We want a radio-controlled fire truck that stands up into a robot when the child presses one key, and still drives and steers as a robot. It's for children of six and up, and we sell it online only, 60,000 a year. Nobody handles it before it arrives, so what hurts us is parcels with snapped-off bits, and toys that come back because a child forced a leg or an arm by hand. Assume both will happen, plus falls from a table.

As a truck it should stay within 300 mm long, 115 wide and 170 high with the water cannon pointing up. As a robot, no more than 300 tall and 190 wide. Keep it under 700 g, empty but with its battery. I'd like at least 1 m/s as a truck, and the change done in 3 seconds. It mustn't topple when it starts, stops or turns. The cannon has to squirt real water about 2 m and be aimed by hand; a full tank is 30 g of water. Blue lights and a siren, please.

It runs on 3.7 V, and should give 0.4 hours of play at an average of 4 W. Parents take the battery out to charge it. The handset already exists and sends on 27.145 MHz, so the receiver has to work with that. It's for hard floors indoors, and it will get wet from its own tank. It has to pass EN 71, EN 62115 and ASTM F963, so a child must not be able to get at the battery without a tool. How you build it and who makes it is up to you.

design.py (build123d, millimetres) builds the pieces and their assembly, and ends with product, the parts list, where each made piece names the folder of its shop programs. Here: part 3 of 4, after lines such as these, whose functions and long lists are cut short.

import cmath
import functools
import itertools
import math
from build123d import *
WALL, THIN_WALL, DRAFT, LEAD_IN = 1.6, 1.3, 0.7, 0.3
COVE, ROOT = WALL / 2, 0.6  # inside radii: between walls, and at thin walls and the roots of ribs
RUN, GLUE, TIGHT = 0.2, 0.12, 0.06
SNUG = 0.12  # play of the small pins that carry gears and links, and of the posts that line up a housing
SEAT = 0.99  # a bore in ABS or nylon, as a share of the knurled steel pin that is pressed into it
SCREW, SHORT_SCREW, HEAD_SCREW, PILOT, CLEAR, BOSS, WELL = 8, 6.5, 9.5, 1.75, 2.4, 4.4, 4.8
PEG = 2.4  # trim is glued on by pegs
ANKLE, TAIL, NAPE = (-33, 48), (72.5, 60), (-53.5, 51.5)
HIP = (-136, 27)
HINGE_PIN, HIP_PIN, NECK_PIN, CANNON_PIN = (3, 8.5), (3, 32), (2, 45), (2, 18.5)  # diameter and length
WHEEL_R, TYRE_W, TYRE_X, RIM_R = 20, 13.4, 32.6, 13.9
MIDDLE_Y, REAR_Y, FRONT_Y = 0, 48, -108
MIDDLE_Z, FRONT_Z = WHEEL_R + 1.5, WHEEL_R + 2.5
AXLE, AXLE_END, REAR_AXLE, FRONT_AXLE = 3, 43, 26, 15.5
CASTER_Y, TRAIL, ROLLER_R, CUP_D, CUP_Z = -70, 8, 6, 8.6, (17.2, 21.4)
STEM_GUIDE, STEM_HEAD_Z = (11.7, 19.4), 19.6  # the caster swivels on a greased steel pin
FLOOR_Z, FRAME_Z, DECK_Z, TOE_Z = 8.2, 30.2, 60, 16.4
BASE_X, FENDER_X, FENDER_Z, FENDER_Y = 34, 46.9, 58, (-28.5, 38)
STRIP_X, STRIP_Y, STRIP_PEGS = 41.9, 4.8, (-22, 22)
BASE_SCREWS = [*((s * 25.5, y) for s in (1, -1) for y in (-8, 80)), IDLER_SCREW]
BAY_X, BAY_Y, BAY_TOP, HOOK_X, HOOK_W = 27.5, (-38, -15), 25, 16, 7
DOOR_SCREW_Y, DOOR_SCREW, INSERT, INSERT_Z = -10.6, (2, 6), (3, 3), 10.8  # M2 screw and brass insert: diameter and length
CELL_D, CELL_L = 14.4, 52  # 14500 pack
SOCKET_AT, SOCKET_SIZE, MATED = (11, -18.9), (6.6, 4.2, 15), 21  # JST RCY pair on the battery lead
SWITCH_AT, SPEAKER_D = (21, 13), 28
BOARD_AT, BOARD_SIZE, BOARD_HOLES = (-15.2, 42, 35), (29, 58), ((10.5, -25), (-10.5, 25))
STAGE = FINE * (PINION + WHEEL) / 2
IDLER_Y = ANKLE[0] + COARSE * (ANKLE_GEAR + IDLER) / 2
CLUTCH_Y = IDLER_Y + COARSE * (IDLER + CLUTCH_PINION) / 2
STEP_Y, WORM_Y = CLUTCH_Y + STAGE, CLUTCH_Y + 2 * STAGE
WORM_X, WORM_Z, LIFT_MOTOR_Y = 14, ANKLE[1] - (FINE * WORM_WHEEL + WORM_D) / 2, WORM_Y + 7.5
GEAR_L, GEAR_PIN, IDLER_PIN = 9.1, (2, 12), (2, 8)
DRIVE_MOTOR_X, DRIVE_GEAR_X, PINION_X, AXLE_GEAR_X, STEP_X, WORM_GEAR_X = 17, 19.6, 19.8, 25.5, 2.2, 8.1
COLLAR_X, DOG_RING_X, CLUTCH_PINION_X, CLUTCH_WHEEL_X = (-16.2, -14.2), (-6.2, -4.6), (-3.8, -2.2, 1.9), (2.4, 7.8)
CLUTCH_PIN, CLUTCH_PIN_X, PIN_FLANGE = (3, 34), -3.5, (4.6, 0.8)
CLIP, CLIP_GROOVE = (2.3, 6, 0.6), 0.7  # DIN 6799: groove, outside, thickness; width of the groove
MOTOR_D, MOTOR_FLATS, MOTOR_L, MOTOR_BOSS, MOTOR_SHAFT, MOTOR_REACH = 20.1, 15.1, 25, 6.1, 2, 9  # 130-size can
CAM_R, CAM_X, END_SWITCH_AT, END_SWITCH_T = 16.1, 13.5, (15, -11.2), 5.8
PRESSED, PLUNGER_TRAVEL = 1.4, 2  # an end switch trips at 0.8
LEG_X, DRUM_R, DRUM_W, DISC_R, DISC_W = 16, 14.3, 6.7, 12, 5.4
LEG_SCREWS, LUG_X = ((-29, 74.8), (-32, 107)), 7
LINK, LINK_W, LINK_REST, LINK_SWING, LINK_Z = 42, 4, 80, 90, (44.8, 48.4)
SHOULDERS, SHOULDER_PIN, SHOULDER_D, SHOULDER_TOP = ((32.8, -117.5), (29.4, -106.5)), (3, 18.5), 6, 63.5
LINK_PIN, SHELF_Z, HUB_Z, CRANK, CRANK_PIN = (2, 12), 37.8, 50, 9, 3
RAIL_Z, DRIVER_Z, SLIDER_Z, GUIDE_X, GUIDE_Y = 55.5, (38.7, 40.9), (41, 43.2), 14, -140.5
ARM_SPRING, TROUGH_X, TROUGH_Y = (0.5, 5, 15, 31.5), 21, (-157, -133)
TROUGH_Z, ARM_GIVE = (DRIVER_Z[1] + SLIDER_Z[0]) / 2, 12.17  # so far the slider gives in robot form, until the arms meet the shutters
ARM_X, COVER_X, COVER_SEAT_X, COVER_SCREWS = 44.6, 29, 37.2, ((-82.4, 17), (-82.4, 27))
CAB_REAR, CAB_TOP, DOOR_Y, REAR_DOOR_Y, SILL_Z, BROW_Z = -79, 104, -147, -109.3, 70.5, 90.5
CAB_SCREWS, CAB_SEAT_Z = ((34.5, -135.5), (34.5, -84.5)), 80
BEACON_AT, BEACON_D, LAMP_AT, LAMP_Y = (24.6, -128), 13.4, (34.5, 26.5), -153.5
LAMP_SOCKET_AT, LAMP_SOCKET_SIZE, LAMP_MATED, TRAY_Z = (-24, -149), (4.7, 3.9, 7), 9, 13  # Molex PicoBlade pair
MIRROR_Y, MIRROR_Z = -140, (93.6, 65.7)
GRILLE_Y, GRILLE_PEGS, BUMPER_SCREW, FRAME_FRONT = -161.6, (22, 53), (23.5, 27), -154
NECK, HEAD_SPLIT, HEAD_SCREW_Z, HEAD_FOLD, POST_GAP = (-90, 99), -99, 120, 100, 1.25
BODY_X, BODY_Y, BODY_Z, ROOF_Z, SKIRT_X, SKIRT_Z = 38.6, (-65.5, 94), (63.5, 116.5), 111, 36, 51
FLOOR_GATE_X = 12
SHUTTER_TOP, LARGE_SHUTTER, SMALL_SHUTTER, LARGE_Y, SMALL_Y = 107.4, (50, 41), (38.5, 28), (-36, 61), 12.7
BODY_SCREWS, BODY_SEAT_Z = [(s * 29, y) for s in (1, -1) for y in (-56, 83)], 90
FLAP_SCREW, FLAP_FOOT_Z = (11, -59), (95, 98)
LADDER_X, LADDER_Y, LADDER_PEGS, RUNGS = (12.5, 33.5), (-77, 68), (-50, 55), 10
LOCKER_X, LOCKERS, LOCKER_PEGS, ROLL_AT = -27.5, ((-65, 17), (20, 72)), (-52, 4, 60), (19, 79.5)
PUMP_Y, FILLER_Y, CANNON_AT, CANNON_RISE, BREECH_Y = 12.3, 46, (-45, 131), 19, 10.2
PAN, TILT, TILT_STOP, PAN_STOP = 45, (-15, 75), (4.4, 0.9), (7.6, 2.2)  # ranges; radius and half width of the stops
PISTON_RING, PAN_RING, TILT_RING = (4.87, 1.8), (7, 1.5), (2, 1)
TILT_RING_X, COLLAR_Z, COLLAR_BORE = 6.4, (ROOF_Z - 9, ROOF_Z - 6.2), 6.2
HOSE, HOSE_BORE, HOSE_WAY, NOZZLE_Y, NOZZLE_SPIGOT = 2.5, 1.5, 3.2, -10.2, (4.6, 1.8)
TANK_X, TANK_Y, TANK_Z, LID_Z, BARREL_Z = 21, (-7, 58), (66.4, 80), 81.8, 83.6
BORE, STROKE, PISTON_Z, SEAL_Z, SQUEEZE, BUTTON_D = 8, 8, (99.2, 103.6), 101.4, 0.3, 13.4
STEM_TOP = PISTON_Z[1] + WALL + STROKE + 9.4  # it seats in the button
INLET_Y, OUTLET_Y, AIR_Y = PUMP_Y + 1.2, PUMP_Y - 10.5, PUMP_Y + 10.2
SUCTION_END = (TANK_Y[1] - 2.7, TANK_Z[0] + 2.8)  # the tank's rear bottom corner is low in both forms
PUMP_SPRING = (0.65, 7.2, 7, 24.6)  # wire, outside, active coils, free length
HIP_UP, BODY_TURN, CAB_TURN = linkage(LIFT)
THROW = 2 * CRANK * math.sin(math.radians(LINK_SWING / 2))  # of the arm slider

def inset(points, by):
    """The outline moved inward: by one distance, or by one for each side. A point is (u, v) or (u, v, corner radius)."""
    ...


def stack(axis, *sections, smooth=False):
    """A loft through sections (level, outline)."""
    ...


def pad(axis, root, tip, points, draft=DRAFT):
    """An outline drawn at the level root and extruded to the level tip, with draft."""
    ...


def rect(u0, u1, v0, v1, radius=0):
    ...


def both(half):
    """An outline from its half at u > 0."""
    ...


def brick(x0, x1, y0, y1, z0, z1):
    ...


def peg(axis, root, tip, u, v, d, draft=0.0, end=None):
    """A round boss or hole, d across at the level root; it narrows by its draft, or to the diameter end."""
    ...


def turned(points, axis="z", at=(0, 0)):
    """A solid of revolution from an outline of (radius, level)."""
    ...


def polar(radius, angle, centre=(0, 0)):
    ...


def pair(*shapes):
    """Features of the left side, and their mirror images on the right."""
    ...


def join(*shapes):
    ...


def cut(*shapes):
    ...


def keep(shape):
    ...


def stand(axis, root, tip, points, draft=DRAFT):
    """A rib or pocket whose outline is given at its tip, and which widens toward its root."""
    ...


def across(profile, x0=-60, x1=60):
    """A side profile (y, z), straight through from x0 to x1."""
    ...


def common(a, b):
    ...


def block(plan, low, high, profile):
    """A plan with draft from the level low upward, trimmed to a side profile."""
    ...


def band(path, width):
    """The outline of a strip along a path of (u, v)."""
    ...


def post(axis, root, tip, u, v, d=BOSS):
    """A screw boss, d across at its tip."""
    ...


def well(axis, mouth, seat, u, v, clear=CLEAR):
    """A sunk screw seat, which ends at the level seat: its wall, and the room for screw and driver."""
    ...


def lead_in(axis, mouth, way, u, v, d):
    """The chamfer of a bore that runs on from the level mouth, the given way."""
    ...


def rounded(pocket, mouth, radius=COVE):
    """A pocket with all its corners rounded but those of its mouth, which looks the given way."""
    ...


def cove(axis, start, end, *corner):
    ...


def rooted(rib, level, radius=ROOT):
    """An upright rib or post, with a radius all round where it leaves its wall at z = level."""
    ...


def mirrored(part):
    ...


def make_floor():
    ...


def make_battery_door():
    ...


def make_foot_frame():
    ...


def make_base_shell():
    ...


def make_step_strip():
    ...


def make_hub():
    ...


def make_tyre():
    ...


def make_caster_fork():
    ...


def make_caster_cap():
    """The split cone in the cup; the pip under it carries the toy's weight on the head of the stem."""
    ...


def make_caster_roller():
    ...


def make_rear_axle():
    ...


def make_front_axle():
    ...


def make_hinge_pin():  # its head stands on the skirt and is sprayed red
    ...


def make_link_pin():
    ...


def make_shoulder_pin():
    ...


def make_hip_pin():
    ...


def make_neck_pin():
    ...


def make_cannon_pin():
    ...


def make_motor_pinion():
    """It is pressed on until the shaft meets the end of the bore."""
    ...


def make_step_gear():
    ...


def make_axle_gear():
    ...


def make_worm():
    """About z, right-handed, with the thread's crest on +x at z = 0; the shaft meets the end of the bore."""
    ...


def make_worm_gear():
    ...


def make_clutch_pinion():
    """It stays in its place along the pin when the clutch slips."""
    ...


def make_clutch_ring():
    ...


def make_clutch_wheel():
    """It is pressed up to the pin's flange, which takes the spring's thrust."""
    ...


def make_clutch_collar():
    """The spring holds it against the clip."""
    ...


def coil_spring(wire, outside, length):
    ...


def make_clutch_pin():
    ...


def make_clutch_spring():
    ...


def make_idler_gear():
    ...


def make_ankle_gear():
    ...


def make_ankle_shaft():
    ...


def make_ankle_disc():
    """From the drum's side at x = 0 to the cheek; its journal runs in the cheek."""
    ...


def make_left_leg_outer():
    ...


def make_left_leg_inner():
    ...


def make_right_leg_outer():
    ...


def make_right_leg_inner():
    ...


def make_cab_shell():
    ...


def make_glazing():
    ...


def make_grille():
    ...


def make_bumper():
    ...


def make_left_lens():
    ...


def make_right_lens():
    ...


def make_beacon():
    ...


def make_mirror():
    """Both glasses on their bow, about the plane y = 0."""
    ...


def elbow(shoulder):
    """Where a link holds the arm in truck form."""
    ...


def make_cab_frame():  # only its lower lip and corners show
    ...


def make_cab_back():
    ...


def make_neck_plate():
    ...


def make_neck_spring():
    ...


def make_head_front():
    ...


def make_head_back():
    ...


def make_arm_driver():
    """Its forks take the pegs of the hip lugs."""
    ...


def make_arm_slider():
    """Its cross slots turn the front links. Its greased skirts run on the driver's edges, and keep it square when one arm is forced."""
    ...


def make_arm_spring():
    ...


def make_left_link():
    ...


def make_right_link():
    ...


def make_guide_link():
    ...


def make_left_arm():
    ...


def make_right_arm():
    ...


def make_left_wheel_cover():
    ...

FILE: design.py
def make_right_wheel_cover():
    return mirrored(make_left_wheel_cover())


# ---------------------------------------------------------------- rear body
def make_body_floor():
    (front, rear), low, high, half = BODY_Y, BODY_Z[0] + 1, 68, BODY_X - THIN_WALL - 0.15
    top = [(y, z + THIN_WALL) for y, z in ((front + WALL + 0.2, high), (-14, high), (-9, low), (rear - WALL - 0.2, low))]
    seats = [well("z", high if y < 0 else low, BODY_SEAT_Z, x, y) for x, y in BODY_SCREWS]
    with BuildPart() as floor:
        join(common(across(top + [(y - 0.5 * (-20 < y < 0), z - THIN_WALL) for y, z in reversed(top)]),
                    pad("z", low - 1, high + 2, rect(-half, half, top[0][0], top[-1][0], COVE), 0)))
        skirt = [(front + 0.2, SKIRT_Z), (front, high - 0.2), (top[0][0], high - 0.2), (top[0][0], high + 1), (-14, high + 1),
                 (-9, low + 1), (79.6, low + 1), (79.4, SKIRT_Z)]
        join(*pair(common(stack("z", (SKIRT_Z, rect(SKIRT_X - 1.5, SKIRT_X - 0.2, -70, 85)), (70, rect(SKIRT_X - 1.7, SKIRT_X, -70, 85))),
                          across(skirt)), peg("x", SKIRT_X - 1.52, SKIRT_X - 0.18, *NAPE, 7)))
        join(*pair(cove("y", top[0][0], -14.5, (SKIRT_X - 1.68, high), (-1, -1), ROOT),
                   cove("y", -9.5, 79.5, (SKIRT_X - 1.64, low), (-1, -1), ROOT)))
        # Screw wells and the seat of the tank
        join(*(wall for wall, _ in seats), pad("z", low + 1, low + 4, inset(tank_plan(), -WALL)))
        cut(*(room for _, rooms in seats for room in rooms),
            pad("z", TANK_Z[0], low + 5, rect(-TANK_X - 0.1, TANK_X + 0.1, TANK_Y[0] - 0.1, TANK_Y[1] + 0.1, 3), 0),
            *pair(*(peg("x", 30, 40, *at, HINGE_PIN[0] + RUN) for at in (NAPE, TAIL))))
        cut(pad("z", TANK_Z[0], low + THIN_WALL, inset(tank_plan(), 2.5), 0))  # the tank stands on a ledge, clear of its gate mark
    return floor.part


def shutter_places():
    """Size, and the middle (y, z), of the three shutters of a side."""
    return [(size, (y, SHUTTER_TOP - size[1] / 2))
            for size, y in ((LARGE_SHUTTER, LARGE_Y[0]), (LARGE_SHUTTER, LARGE_Y[1]), (SMALL_SHUTTER, SMALL_Y))]


def shutter_windows():  # the shutters close them
    return [pad("x", BODY_X + 1, BODY_X - 3, rect(y + 10 - w / 2, y - 10 + w / 2, z + 4 - h / 2, z - 4 + h / 2, 3), 2)
            for (w, h), (y, z) in shutter_places()]


def make_body_shell():
    (front, rear), (low, top), under = BODY_Y, BODY_Z, ROOF_Z - WALL
    x, well_floor, flank = BODY_X, PISTON_Z[1] + WALL, polar(PAN_STOP[1], -PAN, (0, CANNON_AT[0]))
    with BuildPart() as shell:
        join(across([(front, low), (front + 0.5, top), (83.4, top), (rear - 1, 109), (rear - 0.4, 80), (rear, low)], -x, x))
        # Parapets round the roof
        cut(rounded(pad("z", top, ROOF_Z, rect(1.8 - x, x - 1.8, front + 2.2, 100)), (0, 0, 1), ROOT),
            pad("z", top, ROOF_Z, rect(-34, -9, front - 1, front + 4)),
            pad("z", top, ROOF_Z, rect(LADDER_X[0] - 1.55, LADDER_X[1] + 1.55, front - 1, front + 4)))
        cut(rounded(block(rect(THIN_WALL - x, x - THIN_WALL, front + WALL, rear - WALL), low, top,
                          [(-70, low), (-70, under), (88.6, under), (92.6, 106), (95, 106), (95, low)]), (0, 0, -1)),
            pad("z", low, 67.9, rect(THIN_WALL - x, x - THIN_WALL, front - 1, front + 3), 0))
        # Room for the gate mark of the floor
        cut(pad("z", low, low + 3, rect(FLOOR_GATE_X - 3.2, FLOOR_GATE_X + 3.2, rear - 3, rear - WALL + 0.35)))
        cut(*pair(pad("x", x - 0.4, x + 1, rect(-5.4, 31.4, 65.8, 76, 1.4), 0)))  # lower locker with its latch and hinges
        join(*pair(pad("x", x - 0.5, x, rect(-4.8, 30.8, 66.4, 75.4, 1), 0), peg("x", x - 0.5, x + 0.7, SMALL_Y, 75.4, 4.2, 10),
                   *(pad("x", x - 0.5, x + 0.7, rect(y - 4, y + 4, 65.2, 66.8), 10) for y in (3, 23))))
        join(*(rooted(post("z", under, BODY_SEAT_Z, *at), under) for at in BODY_SCREWS),
             *pair(rooted(post("z", under, FLAP_FOOT_Z[1], *FLAP_SCREW), under)))
        # Well of the pump button, bearing of the turret, and a round hatch
        join(rooted(peg("z", under, PISTON_Z[1], 0, PUMP_Y, BUTTON_D + 3.7, DRAFT), under),
             peg("z", ROOF_Z + 2.4, ROOF_Z - 1, 0, PUMP_Y, BUTTON_D + 3.8, DRAFT),
             rooted(peg("z", under, ROOF_Z - 5, 0, CANNON_AT[0], 10, DRAFT), under), peg("z", ROOF_Z - 1, ROOF_Z + 2.4, 0, 30, 14.6, 12))
        # Ring round the turret; its ends stop the pan
        join(turned(rect(PAN_STOP[0] - 1.1, PAN_STOP[0] + 1.1, ROOF_Z - 0.5, ROOF_Z + WALL), "z", (0, CANNON_AT[0])))
        cut(pad("z", ROOF_Z, ROOF_Z + 2, both([flank, polar(12, 90 - PAN, flank), (0, CANNON_AT[0] + 14)]), 0))
        cut(peg("z", ROOF_Z + 3, well_floor, 0, PUMP_Y, BUTTON_D + 0.9, DRAFT), peg("z", 100, 106, 0, PUMP_Y, 4.4),
            peg("z", 100, 115, 0, CANNON_AT[0], 7 + RUN), peg("z", 100, 115, 0, FILLER_Y, 11),
            peg("z", ROOF_Z + 3, ROOF_Z + 0.4, 0, 30, 10.6, 12))
        cut(*(peg("z", BODY_SEAT_Z, BODY_SEAT_Z + 7.2, *at, PILOT) for at in BODY_SCREWS),
            *pair(peg("z", FLAP_FOOT_Z[1], FLAP_FOOT_Z[1] + 7.2, *FLAP_SCREW, PILOT)),
            brick(-18.2, 18.2, front - 1, front + 3, FLAP_FOOT_Z[0] - 0.1, FLAP_FOOT_Z[1] + 0.1))
        cut(*pair(*shutter_windows()))
        pegs = [*((side, y) for side in LADDER_X for y in LADDER_PEGS), *((LOCKER_X, y) for y in LOCKER_PEGS),
                *((ROLL_AT[0] + dx, ROLL_AT[1]) for dx in (-7, 7))]
        cut(*(peg("z", 105, 112, *at, PEG + GLUE) for at in pegs),
            *pair(*(peg("x", 34, 40, y + dy * (size[0] / 2 - 6), z, PEG + GLUE) for size, (y, z) in shutter_places() for dy in (-1, 1))))
    return shell.part


def shutter(width, height):
    """Lies on the plane x = 0, about its middle."""
    w, h, count = width / 2, height / 2, round((height - 4.6) / 2.1)
    step = (height - 4.6) / count
    slats = [p for k in range(count)
             for p in ((0.95, 3.2 - h + k * step), (1.3, 3.2 - h + (k + 0.3) * step), (1.3, 3.2 - h + (k + 0.7) * step))]
    with BuildPart() as panel:
        join(pad("x", 0, 1.5, rect(-w, w, -h, h, 0.5), 6), *(peg("x", 0, -2.2, dy * (w - 6), 0, PEG) for dy in (-1, 1)))
        cut(pad("y", 1.5 - w, w - 1.5, [*slats, (0.95, h - 1.4), (2, h - 1.4), (2, 3.2 - h)], 0))
        # Handle bar
        join(pad("x", 1, 2, rect(1 - w, w - 1, 1 - h, 2.2 - h), 8),
             *(pad("x", 1, 2.3, rect(y - 0.6, y + 0.6, 0.4 - h, 2.8 - h), 8) for y in (5 - w, 0, w - 5)))
    return panel.part


def make_large_shutter():
    return shutter(*LARGE_SHUTTER)


def make_small_shutter():
    return shutter(*SMALL_SHUTTER)


def make_flap():
    """It closes the cab's roof in truck form, and stands behind the head in robot form."""
    (sole, foot), step = FLAP_FOOT_Z, -85
    crown = lambda down: [(-133, 105.3 - down), (-118, 109.2 - down, 80), (-99, 111.3 - down, 50), (-86 - down * 0.6, 111.3 - down, 2.4),
                          (-79 - down * 0.6, foot - down, 1.6)]
    plan = both([(12.6, -133), (17, step), (18.2, step + 3), (18, -55.6)])
    with BuildPart() as flap:
        join(common(across([*crown(0), (-55, foot), (-55, sole), (-80.6, sole), (-87.6, 104.6), (-99, 106.4), (-118, 105.6, 80),
                            (-133, 103)]), pad("z", 94, 112, inset(plan, -0.2), 0.6)))
        under = across([*crown(WALL), (-80, 90), (-135, 90), (-135, 103)])
        lanes = [both([(4.8, -131.6), (5.8, -78)]), [(6.3, -131.6), (11.2, -131.6), (16.2, -78), (7.3, -78)]]
        # Three lanes between four ribs
        cut(common(under, pad("z", 90, 112, lanes[0])), *pair(common(under, pad("z", 90, 112, inset(lanes[1], -0.15)))))
        # Cross ribs on top
        join(*(common(pad("z", 104, 113, rect(-w, w, y - 1.3, y + 1.3, 1.1), 2),
                      across([*crown(-0.8)[:3], (-89, 112.1), (-89, 110.6), *crown(0.7)[2::-1]]))
               for y, w in ((-94, 10), (-102.4, 9.6), (-110.4, 9), (-118.4, 8.2), (-126.4, 7.2))))
        cut(*pair(peg("z", 90, 100, *FLAP_SCREW, CLEAR)))
    return flap.part


def make_ladder():
    (front, rear), low, top = LADDER_Y, BODY_Z[1] + 0.1, ROOF_Z + 7.6
    rail = [(front + 0.2, ROOF_Z + 1), (-66.4, ROOF_Z + 1), (-66.2, ROOF_Z), (rear - 0.2, ROOF_Z), (rear, low),
            (rear - 0.1, top, 1), (front + 0.1, top, 1), (front, low)]
    flank = ((1.25, ROOF_Z), (1.32, low), (1.8, low), (1.78, low + 1), (1.2, low + 1), (1.18, top))  # a rib runs along each side
    section = lambda x: [(x + way * half, z) for way in (1, -1) for half, z in flank[::way]]
    with BuildPart() as ladder:
        join(*(common(pad("y", front - 1, rear + 1, section(x), 0), across(rail)) for x in LADDER_X),
             *(peg("z", ROOF_Z + 1, ROOF_Z - 2.2, x, y, PEG) for x in LADDER_X for y in LADDER_PEGS))
        join(*(pad("z", low, top - 0.2, rect(*LADDER_X, y - 1.5, y + 1.5), 8)
               for y in [front + 3 + k * (rear - front - 9) / (RUNGS - 1) for k in range(RUNGS)]))
    return ladder.part


def make_roof_lockers():
    top, x = ROOF_Z + 8, LOCKER_X
    plans = [rect(x - 8.8, x + 8.8, max(y0, BODY_Y[0] + 2.6), y1, 0.6) for y0, y1 in LOCKERS]
    rooms = [inset([corner[:2] for corner in plan], 1.2) for plan in plans]
    with BuildPart() as lockers:
        join(*(pad("z", ROOF_Z, top, plan) for plan in plans),
             pad("z", ROOF_Z, ROOF_Z + WALL, rect(x - 7, x + 7, LOCKERS[0][1] - 1, LOCKERS[1][0] + 1), 0))
        cut(*(rounded(pad("z", ROOF_Z, top - 1.2, room), (0, 0, -1), ROOT) for room in rooms))
        join(*(shape for y in LOCKER_PEGS for shape in (post("z", top - 1, ROOF_Z, x, y, 3.4), peg("z", ROOF_Z, ROOF_Z - 2.2, x, y, PEG))))
        # Handles
        join(*(pad("x", x + 6, x + 7.6, [(y - 6.5, top - 0.2), (y + 6.5, top - 0.2), (y, top + 3, 10)], 0) for y in (-42, -3, 47)))
    return lockers.part


def make_hose_roll():
    x, y = ROLL_AT
    arch = lambda r: [(y - r - 0.1, ROOF_Z), (y - r, ROOF_Z + 3 + r, r - 0.1), (y + r, ROOF_Z + 3 + r, r - 0.1), (y + r + 0.1, ROOF_Z)]
    with BuildPart() as roll:
        join(block(rect(x - 12, x + 12, y - 6, y + 6), ROOF_Z, 122, arch(3.8)), across(arch(4.3), x - 1.2, x + 1.2))
        cut(block(rect(x - 10.6, x + 10.6, y - 6, y + 6), ROOF_Z, 122, arch(2.4)))
        join(*(shape for dx in (-7, 7)
               for shape in (stand("z", ROOF_Z + 6, ROOF_Z, rect(x + dx - 1.3, x + dx + 1.3, y - 2.7, y + 2.7)),
                             peg("z", ROOF_Z, ROOF_Z - 2.2, x + dx, y, PEG))))
    return roll.part


# ---------------------------------------------------------------- water
def tank_plan():
    return rect(-TANK_X - 0.15, TANK_X + 0.15, TANK_Y[0] - 0.15, TANK_Y[1] + 0.15, 3)


def barrel_foot():
    return rect(-6.4, 6.4, OUTLET_Y - 4.4, AIR_Y + 4.2, 4)


def make_tank():
    with BuildPart() as tank:
        join(pad("z", TANK_Z[1], TANK_Z[0], tank_plan()))
        cut(rounded(pad("z", TANK_Z[1], TANK_Z[0] + THIN_WALL, inset(tank_plan(), THIN_WALL)), (0, 0, 1), THIN_WALL / 2))
    return tank.part


def make_tank_lid():
    low, (end, hose_z) = TANK_Z[1], SUCTION_END
    with BuildPart() as lid:
        # The spigot is cemented into the tank, and the barrel's foot into the rim
        join(pad("z", low, LID_Z, tank_plan(), 0), pad("z", low, low - 2.5, inset(tank_plan(), THIN_WALL + GLUE / 2)),
             pad("z", LID_Z, BARREL_Z, inset(barrel_foot(), -THIN_WALL), 0))
        cut(stand("z", low - 2.6, low + 0.3, inset(tank_plan(), 2.6)), pad("z", LID_Z, BARREL_Z, inset(barrel_foot(), -GLUE / 2), 0))
        # The rim bulges round the barrel's gate mark
        join(pad("z", LID_Z, BARREL_Z, rect(7, 8.2, PUMP_Y - 7.2, PUMP_Y - 2.8), 0))
        cut(pad("z", LID_Z, BARREL_Z, rect(6, 6.95, PUMP_Y - 6, PUMP_Y - 4), 0))
        # Filler neck, socket and fork of the suction hose, seat of the air valve
        join(peg("z", ROOF_Z + 1, low + 1, 0, FILLER_Y, 10.6, -DRAFT), post("z", low + 1, low - 3.2, 0, INLET_Y, 4.8),
             pad("z", low + 1, low - 0.9, rect(-2.2, 2.2, OUTLET_Y - 2.2, INLET_Y, 2), 0), peg("z", low + 1, low - 0.3, 0, AIR_Y, 6.4),
             stand("z", low + 1, hose_z - 1, rect(-2.6, 2.6, end - 3.4, end - 2.2)))
        cut(pad("y", end - 4, end - 1.6, rect(-HOSE / 2 - 0.03, HOSE / 2 + 0.03, hose_z - 4, hose_z + HOSE / 2 + 0.03, HOSE / 2), 0),
            peg("z", low - 4, low + 0.4, 0, INLET_Y, HOSE + GLUE), lead_in("z", low - 3.2, 1, 0, INLET_Y, HOSE + GLUE),
            peg("z", LID_Z, LID_Z - 0.6, 0, AIR_Y, 4.7), peg("z", LID_Z, low - 1, 0, AIR_Y, 3.3))
        # The channel leads from the barrel to the outlet valve
        cut(peg("z", ROOF_Z + 1, low, 0, FILLER_Y, 8.4, 0.6), peg("z", LID_Z, low, 0, INLET_Y, 1.6),
            pad("z", LID_Z, LID_Z - 1.4, rect(-0.8, 0.8, OUTLET_Y - 0.8, PUMP_Y - 2.3, 0.7), 0))
    return lid.part


def make_suction_hose():
    top = TANK_Z[1] + 0.4
    with BuildPart() as hose:
        with BuildLine(Plane.YZ):
            FilletPolyline((INLET_Y, top), (INLET_Y, SUCTION_END[1]), SUCTION_END, radius=3 * HOSE)
        with BuildSketch(Plane((0, INLET_Y, top))):
            Circle(HOSE / 2)
            Circle(HOSE_BORE / 2, mode=Mode.SUBTRACT)
        sweep()
    return hose.part


def pump_bore(end):
    """It has a lead-in for the seal, is parallel where the seal runs, and has draft below; drawn on to z = end."""
    r, run, mouth = BORE / 2, SEAL_Z - STROKE - 1, PISTON_Z[1]
    return turned([(0, BARREL_Z), (r - 0.08, BARREL_Z), (r, run), (r, mouth - 1.3), (r + 0.45, mouth), (r + 0.45, end), (0, end)],
                  "z", (0, PUMP_Y))


def make_pump_barrel():
    floor = BARREL_Z
    with BuildPart() as barrel:
        join(pad("z", LID_Z, floor, barrel_foot(), 0), post("z", floor, PISTON_Z[1], 0, PUMP_Y, BORE + 3),
             peg("z", floor, floor + 13, 0, OUTLET_Y, 6.4, 2))
        cut(pump_bore(PISTON_Z[1] + 1), peg("z", LID_Z, floor, 0, PUMP_Y - 2.9, 1.3), peg("z", LID_Z, floor, 0, INLET_Y, 3.3),
            *(peg("z", LID_Z, LID_Z + 0.6, 0, y, 4.7) for y in (INLET_Y, OUTLET_Y)))
        cut(peg("z", LID_Z, floor, 0, AIR_Y, 1.6))  # air enters the tank through a third valve, which lets no water out
        # Room of the outlet valve, and socket of the hose
        cut(turned([(0, LID_Z), (1.8, LID_Z), (1.7, floor + 5), (0.75, floor + 6.6), (0.74, floor + 8), (HOSE / 2, floor + 8),
                    (HOSE / 2 + GLUE, floor + 13), (0, floor + 13)], "z", (0, OUTLET_Y)))
    return barrel.part


def make_piston():
    (low, top), land, groove = PISTON_Z, (BORE - RUN) / 2, BORE / 2 - PISTON_RING[1] + SQUEEZE
    below, above = (SEAL_Z + way * (PISTON_RING[1] / 2 + 0.15) for way in (-1, 1))
    with BuildPart() as piston:
        join(turned([(1.15, low), (land - 0.25, low), (land, low + 0.4), (land, below), (groove, below),
                     (groove, above), (land, above), (land - 0.05, top), (1.98, top), (1.9, 117), (1.9, STEM_TOP),
                     (0, STEM_TOP), (0, top - 1.2), (1.08, top - 1.2)], "z", (0, PUMP_Y)))
    return piston.part


def make_pump_button():
    r, low = BUTTON_D / 2, PISTON_Z[1] + WALL + STROKE
    with BuildPart() as button:
        join(turned([(0, low + 11), (r - 0.15, low + 11, 2.2), (r, low), (r - 1.2, low), (r - 1.35, low + 9.6, 1), (3.2, low + 9.6),
                     (3.1, low + 4.6), (1.9 + GLUE / 2, low + 4.6), (1.9 + GLUE / 2, STEM_TOP), (1.1, STEM_TOP), (1, low + 9.9),
                     (0, low + 9.9)], "z", (0, PUMP_Y)))
    return button.part


def make_pump_spring():
    return coil_spring(*PUMP_SPRING[:2], PISTON_Z[0] - BARREL_Z)


def make_filler_plug():
    top = ROOF_Z + 1
    with BuildPart() as plug:
        join(turned([(0, top + 2), (6.4, top + 2, 0.8), (6.4, top), (4.45, top), (4.45, top - 3.2), (3.8, top - 4.4), (2.8, top - 4.4),
                     (2.6, top + 0.4), (0, top + 0.4)], "z", (0, FILLER_Y)))
        join(*(pad("z", top + 1.5, top + 3.4, band([polar(5, a, (0, FILLER_Y)), polar(-5, a, (0, FILLER_Y))], 1.4), 5) for a in (0, 90)))
    return plug.part


def make_turret():
    (y, z), neck = CANNON_AT, COLLAR_BORE / 2
    ribs = [p for k in range(4) for p in ((3.9, ROOF_Z + 1.3 + 1.5 * k), (4.7, ROOF_Z + 2 + 1.5 * k))]
    with BuildPart() as turret:
        # Shank with the collar's shoulder, and ribbed column
        join(turned([(0, COLLAR_Z[0] - 0.4), (neck - 0.2, COLLAR_Z[0] - 0.4), (neck, COLLAR_Z[0]), (neck, COLLAR_Z[1]), (3.5, COLLAR_Z[1]),
                     (3.5, ROOF_Z), (5.6, ROOF_Z), (5.4, ROOF_Z + 1), *ribs, (3.9, 119), (0, 119)], "z", (0, y)))
        fork = [(-8.5, 118.4, 1.4), (8.5, 118.4, 1.4), (8.5, z + 6), (6.8, z + 6), (6.8, 120), (-6.8, 120), (-6.8, z + 6), (-8.5, z + 6)]
        join(*(common(pad("y", y, y + way * 5.3, fork),
                      across([(y - 5.3, 110), (y - 5.3, z + 5.3, 5.2), (y + 5.3, z + 5.3, 5.2), (y + 5.3, 110)])) for way in (-1, 1)))
        join(*pair(peg("x", 8, 9.4, y, z, 4.4, 15),
                   pad("y", y - 0.7, y + 0.7,
                       [(4, ROOF_Z + 0.5), (5.4, ROOF_Z + 0.5), (9.4, 118.4), (9.4, 124), (8, 126), (8, 119), (4, 119)], 0)))
        ledge = z - TILT_STOP[0] * math.sin(math.radians(TILT[1] - TILT[0]) / 2) - TILT_STOP[1]
        # Stops for tilt and pan
        join(*pair(*(pad("y", y, y + way * 4.8, rect(5.6, 7.2, 119, ledge), 0.8) for way in (-1, 1))),
             pad("y", y + 3, y + PAN_STOP[0] + 1, rect(-PAN_STOP[1], PAN_STOP[1], ROOF_Z + 0.1, ROOF_Z + WALL), 0.1))
        cut(peg("z", 121, 100, 0, y, HOSE_WAY, -0.5), peg("x", -10, 10, y, z, CANNON_PIN[0] + SNUG))
    return turret.part


def make_turret_collar():
    with BuildPart() as collar:
        join(peg("z", *COLLAR_Z, 0, CANNON_AT[0], 10.4))
        cut(peg("z", 100, 110, 0, CANNON_AT[0], COLLAR_BORE + GLUE))
    return collar.part


def cannon_half(pegged):
    """Drawn level, about its pivot. The halves hold no water: the hose runs through them into the nozzle."""
    (reach, width), seat = TILT_STOP, (NOZZLE_SPIGOT[0] + GLUE) / 2
    with BuildPart() as half:
        # Barrel with its flared breech and ridge, trunnion, and a bar that meets the turret's ledge
        join(turned([(0, BREECH_Y), (1.2, BREECH_Y), (4.4, BREECH_Y - 0.6, 0.5), (3.4, 5), (3.6, 2.4), (6, -1.5, 5), (6, -8, 6),
                     (4, NOZZLE_Y), (0, NOZZLE_Y)], "y"),
             pad("x", 0, 0.9, [(-4, 5), (-4.6, 6.7, 1), (-8.2, 6.5, 1.5), (-9.4, 4)], 3), peg("x", 0, 6.6, 0, 0, 6.6, DRAFT),
             pad("x", 0, 6.6, rect(-reach - width, reach + width, -width, width, width - 0.01), 0).rotate(Axis.X, sum(TILT) / 2))
        keep(brick(0, 10, -30, 15, -15, 15))
        # The hose comes in through a slot in the belly
        cut(turned([(0, 5.4), (2, 3.6), (2.3, 1.8), (4.5, -2, 3.6), (4.5, -6.2, 3), (seat, NOZZLE_Y + NOZZLE_SPIGOT[1]), (seat, NOZZLE_Y),
                    (0, NOZZLE_Y)], "y"),
            pad("x", 0, HOSE / 2 + 0.2, [(-7, -7), (-7, -2), (6, -0.5), (11, -1.4), (11, -7)], 1))
        join(peg("x", 0, 5, 0, 0, 3.8, -DRAFT))
        cut(peg("x", -1, 8, 0, 0, CANNON_PIN[0] * SEAT), peg("x", TILT_RING_X - 0.4, 7, 0, 0, TILT_RING[0] + 2.4))
        # A peg in the tail lines up the halves
        if pegged:
            join(peg("x", 0, -1, 7.8, 1.5, 1.1))
        else:
            cut(peg("x", 0, 1.2, 7.8, 1.5, 1.1 + GLUE))
    return half.part


def make_left_cannon_half():
    return cannon_half(True)


def make_right_cannon_half():
    return mirrored(cannon_half(False))


def nozzle_bore():
    """The hose's socket, and the 0.8 jet."""
    socket, mouth = (HOSE + GLUE) / 2, NOZZLE_Y + NOZZLE_SPIGOT[1]
    return turned([(0, 10), (socket + LEAD_IN, 10), (socket + LEAD_IN, mouth), (socket, mouth - LEAD_IN), (socket - 0.04, -14.6),
                   (HOSE_BORE / 2, -14.6), (HOSE_BORE / 2 - 0.05, -19), (0.4, -22), (0.4, -23.6), (0, -23.6)], "y")


def make_nozzle():
    d, length = NOZZLE_SPIGOT
    with BuildPart() as nozzle:
        join(turned([(0, NOZZLE_Y), (4, NOZZLE_Y), (2.9, -11.4), (1.9, -19.4), (3.2, -21.2, 1.2), (3.2, -22.6, 1.2), (1.3, -23.6),
                     (0, -23.6)], "y"),
             peg("y", NOZZLE_Y, NOZZLE_Y + length, 0, 0, d))
        cut(nozzle_bore())
    return nozzle.part


# ---------------------------------------------------------------- board and bought parts
def make_board():
    with BuildPart() as board:
        join(pad("z", 0, 1.6, rect(-BOARD_SIZE[0] / 2, BOARD_SIZE[0] / 2, -BOARD_SIZE[1] / 2, BOARD_SIZE[1] / 2), 0))
        cut(*(peg("z", 0, 2, *at, CLEAR) for at in BOARD_HOLES))
    return board.part


def make_screw(length=SCREW):
    with BuildPart() as screw:
        join(turned([(0, 1.83), (1.4, 1.83), (2.1, 1.06), (2.1, 0), (1.1, 0), (1.1, 1.76 - length), (0.2, -length), (0, -length)]))
        cut(brick(-1.1, 1.1, -0.25, 0.25, 0.8, 2), brick(-0.25, 0.25, -1.1, 1.1, 0.8, 2))
    return screw.part


def make_washer():
    return coil_spring(1.65, 6, 0.5)


def make_door_screw():
    d, length = DOOR_SCREW
    with BuildPart() as screw:
        join(turned([(0, 1.6), (1.2, 1.6), (d, 0.7), (d, 0), (d / 2, 0), (d / 2, 0.25 - length), (d / 2 - 0.25, -length), (0, -length)]))
        cut(brick(-1, 1, -0.25, 0.25, 0.7, 2), brick(-0.25, 0.25, -1, 1, 0.7, 2))
    return screw.part


def make_insert():
    with BuildPart() as insert:
        join(turned(rect(DOOR_SCREW[0] / 2, INSERT[0] / 2, -INSERT[1], 0)))
    return insert.part


def make_retainer():
    """It grips the screw's thread behind the door, so that the screw stays with the door."""
    with BuildPart() as retainer:
        join(turned(rect((DOOR_SCREW[0] - TIGHT) / 2, 2.1, 0, 0.5)))
    return retainer.part


def make_clip():
    groove, outside, thick = CLIP
    with BuildPart() as clip:
        join(turned(rect(groove / 2, outside / 2, 0, thick)))
        cut(brick(0, outside, -1.05, 1.05, 0, thick))
    return clip.part


def dowel(d, length):
    edge = d / 10
    with BuildPart() as pin:
        join(turned([(0, 0), (d / 2 - edge, 0), (d / 2, edge), (d / 2, length - edge), (d / 2 - edge, length), (0, length)]))
    return pin.part

def make_motor():
    can = lambda less, z0, z1: common(peg("z", z0, z1, 0, 0, MOTOR_D - less),
                                      brick(-11, 11, (less - MOTOR_FLATS) / 2, (MOTOR_FLATS - less) / 2, z0, z1))
    with BuildPart() as motor:
        join(can(0, 0, 5 - MOTOR_L), can(1, 5 - MOTOR_L, -MOTOR_L))
        fillet(motor.faces().sort_by(Axis.Z)[-1].edges(), 0.9)
        join(peg("z", -MOTOR_L - 1.5, 1.6, 0, 0, MOTOR_BOSS), *pair(brick(6.4, 6.8, -1, 1, -MOTOR_L, -MOTOR_L - 3)))
        cut(peg("z", -2.6, 2, 0, 0, 2.04))
    return motor.part


def make_motor_shaft():
    with BuildPart() as shaft:
        join(turned([(0, -2.5), (1, -2.5), (1, MOTOR_REACH - 0.2), (0.8, MOTOR_REACH), (0, MOTOR_REACH)]))
    return shaft.part


def make_speaker():
    with BuildPart() as speaker:
        join(turned([(0, -1.2), (4.8, -2), (12, -0.6), (12, 0), (14, 0), (14, -1.1), (11.7, -1.1), (11.4, -3.1), (6.75, -3.1),
                     (6.75, -5, 0.5), (0, -5)]), brick(-2.5, 2.5, -10.7, -7, -3, -3.8))
    return speaker.part


def make_switch_body():
    with BuildPart() as body:
        join(brick(-4.3, 4.3, -2.2, 2.2, 0, 4.5), *(brick(x - 0.3, x + 0.3, -0.2, 0.2, -3.2, 0) for x in (-2, 0, 2)))
        cut(brick(-2.1, 2.1, -0.85, 0.85, 3.5, 5))
    return body.part


def make_switch_lever():
    with BuildPart() as lever:
        join(brick(-2, 0, -0.75, 0.75, 3.55, 8.5))
    return lever.part


def make_end_switch():
    with BuildPart() as case:
        join(brick(-6.4, 6.4, -1.5, 5, 0, END_SWITCH_T), *(brick(x - 0.25, x + 0.25, -5, -1.5, 2.3, 3.5) for x in (-5.08, 0, 5.08)))
        cut(*pair(peg("z", 0, 6, 3.25, 0, 2)), peg("y", 1.8, 5.2, -1.5, END_SWITCH_T / 2, 1.7))
    return case.part


def make_end_switch_plunger():
    with BuildPart() as plunger:
        join(turned([(0, 4), (0.8, 4), (0.8, 7.1, 0.6), (0, 7.1)], "y", (-1.5, END_SWITCH_T / 2)))
    return plunger.part


def make_lamp():
    with BuildPart() as lamp:
        join(turned([(0, 0), (1.9, 0), (1.9, 1), (1.5, 1), (1.5, 5.16, 1.49), (0, 5.16)]), *pair(brick(1, 1.5, -0.25, 0.25, -4, 0)))
    return lamp.part


def make_cell():
    with BuildPart() as cell:
        join(turned([(0, -CELL_L / 2), (CELL_D / 2, -CELL_L / 2, 1), (CELL_D / 2, CELL_L / 2, 1), (0, CELL_L / 2)]))
    return cell.part


def make_socket(size):
    """An in-line socket of two poles, whose pins lie in a shroud; it opens toward +z."""
    w, h, length = size[0] / 2, size[1] / 2, size[2]
    with BuildPart() as socket:
        join(brick(-w, w, -h, h, 0, length))
        cut(brick(0.8 - w, w - 0.8, 0.8 - h, h - 0.8, length / 2, length), brick(-0.4, 0.4, 0, h - 0.4, length / 2, length))
    return socket.part


def make_plug(size, mated):
    """Its keyed nose, and its grip, as they sit in the socket of that size."""
    w, h, length = size[0] / 2, size[1] / 2, size[2]
    with BuildPart() as plug:
        join(brick(0.79 - w, w - 0.79, 0.79 - h, h - 0.79, length / 2, length), brick(-0.35, 0.35, 0, h - 0.45, length / 2, length),
             brick(0.3 - w, w - 0.3, 0.35 - h, h - 0.35, length, mated))
    return plug.part


def make_valve():  # a duckbill, whose lips are shut at rest; they are drawn parted
    with BuildPart() as valve:
        join(peg("z", 0, 0.8, 0, 0, 4.6),
             stack("z", (0.8, rect(-1.55, 1.55, -1.55, 1.55, 1.5)), (2.4, rect(-1.55, 1.55, -1.55, 1.55, 1.5)),
                   (5, rect(-1.5, 1.5, -0.55, 0.55, 0.3))))
        cut(stack("z", (0, rect(-1, 1, -1, 1, 0.95)), (2.4, rect(-1, 1, -1, 1, 0.95)), (5, rect(-1, 1, -0.25, 0.25, 0.2))))
    return valve.part


def o_ring(bore, cord):
    with BuildPart() as ring:
        Torus((bore + cord) / 2, cord / 2)
    return ring.part


# ---------------------------------------------------------------- places
ALONG_X, ALONG_Y, UPSIDE_DOWN = Rot(0, 90, 0), Rot(-90, 0, 0), Rot(180, 0, 0)  # where a piece's z comes to point: +x, +y, -z
BODY = Pos(0, *TAIL) * Rot(BODY_TURN, 0, 0) * Pos(0, -TAIL[0], -TAIL[1])
CAB = Pos(0, *HIP_UP) * Rot(CAB_TURN, 0, 0) * Pos(0, -HIP[0], -HIP[1])
CANNON = BODY * Pos(0, *CANNON_AT) * Rot(-CANNON_RISE, 0, 0)
LIFT_MOTOR = Pos(WORM_X, LIFT_MOTOR_Y, WORM_Z) * Rot(90, 0, 0)
SWITCH = Pos(*SWITCH_AT, FLOOR_Z + WALL + 4.5) * UPSIDE_DOWN
END_SWITCHES = [Pos(*END_SWITCH_AT, ANKLE[1] + END_SWITCH_T / 2) * UPSIDE_DOWN,
                Pos(-END_SWITCH_AT[0], END_SWITCH_AT[1], ANKLE[1] - END_SWITCH_T / 2) * Rot(0, 0, 180)]
SOCKET = Pos(*SOCKET_AT, BAY_TOP - SOCKET_SIZE[1] / 2 - 0.1) * Rot(0, -90, 0) * Rot(0, 0, 90)
LAMP_SOCKET = CAB * Pos(*LAMP_SOCKET_AT, TRAY_Z + WALL + LAMP_SOCKET_SIZE[1] / 2) * ALONG_Y
SLID = CAB * Pos(0, THROW, 0)
SPEAKER = Pos(0, REAR_Y, FLOOR_Z + WALL + 0.6) * UPSIDE_DOWN
SIDES, SIDE_NAMES = (1, -1), ("left", "right")


def facing(side, x, y, z):
    """A place on the left side, or on the right one with the piece turned to face outward."""
    return Pos(side * x, y, z) * Rot(0, 0, 90 - 90 * side)


def drive(side, x, stage=0):
    """On the rear axle, or so many gear stages from it."""
    return facing(side, x, REAR_Y + side * stage * STAGE, WHEEL_R)


def motors():
    return [*(drive(side, DRIVE_MOTOR_X, 2) * ALONG_X * Rot(0, 0, 90) for side in SIDES), LIFT_MOTOR]


def shoulder(side, k, swing=LINK_SWING):
    x, y = SHOULDERS[k]
    return CAB * Pos(side * x, y, 0) * Rot(0, 0, -side * swing)


def arm(side):
    (x0, y0), (x1, y1) = polar(LINK, LINK_REST), polar(LINK, LINK_REST - LINK_SWING)
    return CAB * Pos(side * (x1 - x0), y1 - y0, 0)


def elbow_place(side, k, z):
    x, y = elbow(SHOULDERS[k])
    return arm(side) * Pos(side * x, y, z)


def wheels(x):
    """Rear, middle and front wheels, left before right."""
    return [*(facing(side, x, *at) for at in ((REAR_Y, WHEEL_R), (MIDDLE_Y, MIDDLE_Z)) for side in SIDES),
            *(arm(side) * facing(side, x, FRONT_Y, FRONT_Z) for side in SIDES)]


def lamps():
    """In the beacons, then in the bumper."""
    return [*(CAB * Pos(side * BEACON_AT[0], BEACON_AT[1], CAB_TOP - WALL - 1) for side in SIDES),
            *(CAB * Pos(side * LAMP_AT[0], LAMP_Y + 1, LAMP_AT[1]) * Rot(90, 0, 0) for side in SIDES)]


def screws():
    """The places of the long screws, by what they fasten."""
    return {
        "base": [Pos(*at, FRAME_Z - WALL) * UPSIDE_DOWN for at in BASE_SCREWS],
        **{f"{name} leg": [Pos(side * LEG_X - WALL, *at) * Rot(0, -90, 0) for at in LEG_SCREWS] for side, name in zip(SIDES, SIDE_NAMES)},
        "bumper": [CAB * Pos(side * BUMPER_SCREW[0], FRAME_FRONT + WALL + 0.3, BUMPER_SCREW[1]) * ALONG_Y for side in SIDES],
        "cab": [CAB * Pos(side * x, y, CAB_SEAT_Z - WALL * (1 + k)) * UPSIDE_DOWN for k, (x, y) in enumerate(CAB_SCREWS) for side in SIDES],
        "body": [BODY * Pos(*at, BODY_SEAT_Z - WALL) * UPSIDE_DOWN for at in BODY_SCREWS],
        "flap": [BODY * Pos(side * FLAP_SCREW[0], FLAP_SCREW[1], FLAP_FOOT_Z[0]) * UPSIDE_DOWN for side in SIDES],
    }


def washers():
    return [CAB * Pos(side * GUIDE_X, GUIDE_Y, SLIDER_Z[1] + 0.2) for side in SIDES]


def valves():
    """Inlet, outlet, and the tank's air valve, which points down."""
    return [*(BODY * Pos(0, y, LID_Z) for y in (INLET_Y, OUTLET_Y)), BODY * Pos(0, AIR_Y, LID_Z + 0.2) * UPSIDE_DOWN]


def short_screws():
    return {
        "slider": [place * Pos(0, 0, 0.5) for place in washers()],
        "board": [Pos(BOARD_AT) * Pos(*at, 1.6) for at in BOARD_HOLES],
        **{f"{name} arm": [arm(side) * facing(side, COVER_SEAT_X - WALL, *at) * Rot(0, -90, 0) for at in COVER_SCREWS]
           for side, name in zip(SIDES, SIDE_NAMES)},
    }


def pin_place(size, x, y, z):
    """A dowel along x, by its middle."""
    return Pos(x - size[1] / 2, y, z) * ALONG_X


if __name__ == "__main__":
    hub, tyre, rear_axle, front_axle = make_hub(), make_tyre(), make_rear_axle(), make_front_axle()
    motor, motor_shaft, motor_pinion = make_motor(), make_motor_shaft(), make_motor_pinion()
    step_gear, axle_gear, gear_pin = make_step_gear(), make_axle_gear(), dowel(*GEAR_PIN)
    hinge_pin, link_pin, guide_link, ankle_disc = make_hinge_pin(), make_link_pin(), make_guide_link(), make_ankle_disc()
    step_strip, beacon, mirror_arm = make_step_strip(), make_beacon(), make_mirror()
    large_shutter, small_shutter = make_large_shutter(), make_small_shutter()
    end_switch, plunger, lamp, valve = make_end_switch(), make_end_switch_plunger(), make_lamp(), make_valve()
    screw, short_screw, washer = make_screw(), make_screw(SHORT_SCREW), make_washer()
    gear_pins = [*(drive(side, 0, 1) * pin_place(GEAR_PIN, DRIVE_GEAR_X + GEAR_L / 2, 0, 0) for side in SIDES),
                 *(pin_place(GEAR_PIN, x + GEAR_L / 2, y, ANKLE[1]) for x, y in ((STEP_X, STEP_Y), (WORM_GEAR_X, WORM_Y)))]
    link_pins = [*(elbow_place(side, k, SHELF_Z - 0.15) * UPSIDE_DOWN for side in SIDES for k in (0, 1)),
                 Pos(LINK_PIN[1] / 2, CASTER_Y - TRAIL, ROLLER_R) * ALONG_X, Pos(0, CASTER_Y, STEM_HEAD_Z)]
    clutch, tilt_ring, shoulder_pin, arm_spring = Pos(0, CLUTCH_Y, ANKLE[1]), o_ring(*TILT_RING), make_shoulder_pin(), make_arm_spring()

    assembly = Compound(children=[
        Location() * make_floor(),  # Floor-1
        Location() * make_foot_frame(),  # Foot frame-1
        Location() * make_base_shell(),  # Base shell-1
        Location() * make_battery_door(),  # Battery door-1
        Pos(0, DOOR_SCREW_Y, FLOOR_Z) * UPSIDE_DOWN * make_door_screw(),  # Door screw-1
        Pos(0, DOOR_SCREW_Y, FLOOR_Z + WALL - 0.1) * make_retainer(),  # Screw retainer-1
        Pos(0, DOOR_SCREW_Y, INSERT_Z) * UPSIDE_DOWN * make_insert(),  # Insert-1
        *[Pos(side * STRIP_X, STRIP_Y, FENDER_Z - 2) * step_strip for side in SIDES],  # Step strip
        *[place * hub for place in wheels(TYRE_X)],  # Hub
        *[place * tyre for place in wheels(TYRE_X)],  # Tyre
        *[place * Rot(0, -90, 0) * rear_axle for place in wheels(AXLE_END - REAR_AXLE)[:4]],  # Rear axle
        *[place * Rot(0, -90, 0) * front_axle for place in wheels(AXLE_END - FRONT_AXLE - 0.1)[4:]],  # Front axle
        Pos(0, CASTER_Y, 0) * make_caster_fork(),  # Caster fork-1
        Pos(0, CASTER_Y - TRAIL, ROLLER_R) * make_caster_roller(),  # Caster roller-1
        Pos(0, CASTER_Y, 0) * make_caster_cap(),  # Caster cap-1
        *[place * motor for place in motors()],  # Motor
        *[place * motor_shaft for place in motors()],  # Motor shaft
        *[drive(side, PINION_X, 2) * motor_pinion for side in SIDES],  # Motor pinion
        *[place * step_gear for place in [drive(1, DRIVE_GEAR_X, 1), drive(-1, DRIVE_GEAR_X, 1), facing(-1, -STEP_X - GEAR_L, STEP_Y, ANKLE[1])]],  # Step gear
        *[drive(side, AXLE_GEAR_X) * axle_gear for side in SIDES],  # Axle gear
        *[place * gear_pin for place in gear_pins],  # Gear pin
        LIFT_MOTOR * Pos(0, 0, LIFT_MOTOR_Y - WORM_Y) * Rot(0, 0, 90) * make_worm(),  # Worm-1
        Pos(WORM_GEAR_X, WORM_Y, ANKLE[1]) * make_worm_gear(),  # Worm gear-1
        clutch * make_clutch_wheel(),  # Clutch wheel-1
        clutch * make_clutch_pinion(),  # Clutch pinion-1
        clutch * make_clutch_ring(),  # Clutch ring-1
        clutch * Pos(COLLAR_X[1], 0, 0) * ALONG_X * make_clutch_spring(),  # Clutch spring-1
        clutch * Pos(COLLAR_X[0] - CLIP[2], 0, 0) * ALONG_X * make_clip(),  # Clutch clip-1
        clutch * make_clutch_collar(),  # Clutch collar-1
        clutch * pin_place(CLUTCH_PIN, CLUTCH_PIN_X, 0, 0) * make_clutch_pin(),  # Clutch pin-1
        Pos(0, IDLER_Y, ANKLE[1]) * make_idler_gear(),  # Idler gear-1
        pin_place(IDLER_PIN, 0, IDLER_Y, ANKLE[1]) * dowel(*IDLER_PIN),  # Idler pin-1
        Pos(0, *ANKLE) * make_ankle_gear(),  # Ankle gear-1
        Pos(0, *ANKLE) * make_ankle_shaft(),  # Ankle shaft-1
        *[facing(way, way * side * LEG_X + DRUM_W, *ANKLE) * ankle_disc for side in SIDES for way in (-side, side)],  # Ankle disc
        Location() * make_left_leg_inner(),  # Left leg inner-1
        Location() * make_left_leg_outer(),  # Left leg outer-1
        Location() * make_right_leg_inner(),  # Right leg inner-1
        Location() * make_right_leg_outer(),  # Right leg outer-1
        Pos(BOARD_AT) * make_board(),  # Board-1
        Pos(0, BAY_Y[0] + CELL_D / 2 + 0.4, BAY_TOP - CELL_D / 2 - 0.3) * ALONG_X * make_cell(),  # Battery-1
        SOCKET * make_socket(SOCKET_SIZE),  # Battery socket-1
        SOCKET * make_plug(SOCKET_SIZE, MATED),  # Battery plug-1
        SPEAKER * make_speaker(),  # Speaker-1
        SWITCH * make_switch_body(),  # Power switch-1
        SWITCH * make_switch_lever(),  # Power switch lever-1
        *[place * end_switch for place in END_SWITCHES],  # End switch
        *[place * Pos(0, -pressed, 0) * plunger for place, pressed in zip(END_SWITCHES, (PRESSED, 0))],  # End switch plunger
        CAB * make_cab_frame(),  # Cab frame-1
        CAB * make_cab_shell(),  # Cab shell-1
        CAB * make_cab_back(),  # Cab back-1
        CAB * make_glazing(),  # Glazing-1
        CAB * make_grille(),  # Grille-1
        CAB * make_bumper(),  # Bumper-1
        CAB * make_left_lens(),  # Left lens-1
        CAB * make_right_lens(),  # Right lens-1
        *[CAB * Pos(side * BEACON_AT[0], BEACON_AT[1], CAB_TOP) * beacon for side in SIDES],  # Beacon
        *[place * lamp for place in lamps()],  # Lamp
        LAMP_SOCKET * make_socket(LAMP_SOCKET_SIZE),  # Lamp socket-1
        LAMP_SOCKET * make_plug(LAMP_SOCKET_SIZE, LAMP_MATED),  # Lamp plug-1
        *[CAB * facing(side, 0, MIRROR_Y, 0) * mirror_arm for side in SIDES],  # Mirror
        CAB * Pos(GUIDE_X + 2.4, *HIP) * ALONG_X * make_hip_pin(),  # Hip pin-1
        CAB * Pos(NECK_PIN[1] / 2, *NECK) * ALONG_X * make_neck_pin(),  # Neck pin-1
        CAB * make_neck_plate(),  # Neck plate-1
        CAB * make_neck_spring(),  # Neck spring-1
        CAB * make_head_front(),  # Head front-1
        CAB * make_head_back(),  # Head back-1
        SLID * make_arm_driver(),  # Arm driver-1
        SLID * make_arm_slider(),  # Arm slider-1
        *[SLID * Pos(side * TROUGH_X, TROUGH_Y[0], TROUGH_Z) * ALONG_Y * arm_spring for side in SIDES],  # Arm spring
        shoulder(1, 0) * make_left_link(),  # Left link-1
        shoulder(-1, 0) * make_right_link(),  # Right link-1
        *[shoulder(side, 1) * Rot(0, 0, (180 - 2 * LINK_REST) * (side < 0)) * guide_link for side in SIDES],  # Guide link
        *[shoulder(side, k) * Pos(0, 0, SHOULDER_TOP) * shoulder_pin for side in SIDES for k in (0, 1)],  # Shoulder pin
        *[place * link_pin for place in link_pins],  # Link pin
        arm(1) * make_left_arm(),  # Left arm-1
        arm(-1) * make_right_arm(),  # Right arm-1
        arm(1) * make_left_wheel_cover(),  # Left wheel cover-1
        arm(-1) * make_right_wheel_cover(),  # Right wheel cover-1
        *[place * facing(side, SKIRT_X + 0.1, *at) * ALONG_X * hinge_pin for place, at in ((Location(), TAIL), (CAB, NAPE)) for side in SIDES],  # Hinge pin
        BODY * make_body_floor(),  # Body floor-1
        BODY * make_body_shell(),  # Body shell-1
        BODY * make_flap(),  # Flap-1
        *[BODY * facing(side, BODY_X, *at) * large_shutter for side in SIDES for _, at in shutter_places()[:2]],  # Large shutter
        *[BODY * facing(side, BODY_X, *shutter_places()[2][1]) * small_shutter for side in SIDES],  # Small shutter
        BODY * make_ladder(),  # Ladder-1
        BODY * make_roof_lockers(),  # Roof lockers-1
        BODY * make_hose_roll(),  # Hose roll-1
        BODY * make_tank(),  # Tank-1
        BODY * make_tank_lid(),  # Tank lid-1
        BODY * make_pump_barrel(),  # Pump barrel-1
        BODY * make_suction_hose(),  # Suction hose-1
        *[place * valve for place in valves()],  # Valve
        BODY * Pos(0, PUMP_Y, BARREL_Z) * make_pump_spring(),  # Pump spring-1
        BODY * make_piston(),  # Piston-1
        BODY * Pos(0, PUMP_Y, SEAL_Z) * o_ring(*PISTON_RING),  # Piston seal-1
        BODY * make_pump_button(),  # Pump button-1
        BODY * make_filler_plug(),  # Filler plug-1
        BODY * make_turret(),  # Turret-1
        BODY * make_turret_collar(),  # Turret collar-1
        BODY * Pos(0, CANNON_AT[0], COLLAR_Z[1] + 0.6) * o_ring(*PAN_RING),  # Pan ring-1
        *[CANNON * Pos(side * TILT_RING_X, 0, 0) * ALONG_X * tilt_ring for side in SIDES],  # Tilt ring
        CANNON * make_left_cannon_half(),  # Left cannon half-1
        CANNON * make_right_cannon_half(),  # Right cannon half-1
        CANNON * make_nozzle(),  # Nozzle-1
        CANNON * Pos(9.6, 0, 0) * ALONG_X * make_cannon_pin(),  # Cannon pin-1
        *[place * screw for places in screws().values() for place in places],  # Screw
        *[place * short_screw for places in short_screws().values() for place in places],  # Short screw
        CAB * Pos(0, HEAD_SPLIT + POST_GAP + WALL, HEAD_SCREW_Z) * ALONG_Y * make_screw(HEAD_SCREW),  # Head screw-1
        *[place * washer for place in washers()],  # Washer
    ])

    def copies(name, *numbers):
        return [f"{name}-{n}" for n in numbers]

    def one(*names):
        return [f"{name}-1" for name in names]

    def numbered(name, table):
        count = itertools.count(1)
        return {use: [f"{name}-{next(count)}" for _ in places] for use, places in table.items()}

    def point(place, *xyz):
        return [round(v, 4) for v in (place * Pos(*xyz)).position]

    def way(place, *xyz):
        return [round(v, 6) for v in (Rot(*place.orientation) * Pos(*xyz)).position]

    long, short, base = numbered("Screw", screws()), numbered("Short screw", short_screws()), Location()
    RED, BLACK, SILVER, BLUE, WHITE = "#e01e1e plastic", "black plastic", "silver paint", "#0032f0 clear", "white plastic"
    made = [
        ("ABS", RED, ["Floor", "Base shell", "Battery door", "Left leg inner", "Left leg outer", "Right leg inner", "Right leg outer",
                      "Cab shell", "Neck plate", "Head front", "Head back", "Body floor", "Body shell", "Turret", "Turret collar",
                      "Left cannon half", "Right cannon half", "Nozzle"]),
        ("ABS", BLACK, ["Foot frame", "Step strip", "Ankle disc", "Cab frame", "Cab back", "Grille", "Bumper", "Left arm", "Right arm",
                        "Left wheel cover", "Right wheel cover", "Roof lockers", "Hose roll", "Caster cap"]),
        ("ABS", SILVER, ["Hub", "Large shutter", "Small shutter", "Ladder"]),
        ("ABS", WHITE, ["Tank", "Tank lid", "Pump barrel", "Piston"]),
        ("PA6-GF30", BLACK, ["Left link", "Right link", "Guide link", "Step gear", "Ankle gear"]),
        ("PC", RED, ["Flap"]),
        ("PC", "#38383c plastic", ["Glazing"]),
        ("PC", BLUE, ["Beacon", "Left lens", "Right lens", "Pump button"]),
        ("acetal (POM)", BLACK, ["Caster fork", "Caster roller", "Arm driver", "Arm slider"]),
        ("acetal (POM)", WHITE,
         ["Motor pinion", "Axle gear", "Worm", "Worm gear", "Clutch wheel", "Clutch pinion", "Clutch ring", "Clutch collar",
          "Idler gear"]),
        ("TPE", "black rubber", ["Tyre"]),
        ("TPE", "red rubber", ["Filler plug"]),
        ("TPU", BLACK, ["Mirror"]),
        ("cold-heading steel C10C", "nickel", ["Rear axle", "Clutch pin", "Shoulder pin", "Link pin", "Hip pin", "Neck pin"]),
        ("cold-heading steel C10C", "#e01e1e paint", ["Hinge pin", "Cannon pin"]),
        ("cold-heading steel C10C", "black paint", ["Front axle"]),
        ("free-cutting steel 11SMnPb30", "nickel", ["Ankle shaft"]),
        ("spring steel", "steel", ["Clutch spring", "Neck spring", "Arm spring"]),
        ("stainless steel 304", "stainless steel", ["Pump spring"]),
        ("FR4", "green", ["Board"]),
    ]
    MOTOR = "small brushed DC motor 130, 3.7 V, 13000 rpm, with knurled shaft and suppression capacitor"
    SLIDE_SWITCH = "slide switch SPDT, 8.6 x 4.4, 2 mm travel, lever 4"
    MICROSWITCH = "microswitch 12.8 x 5.8 with long-stroke pin plunger, 2 mm travel, 1 A"
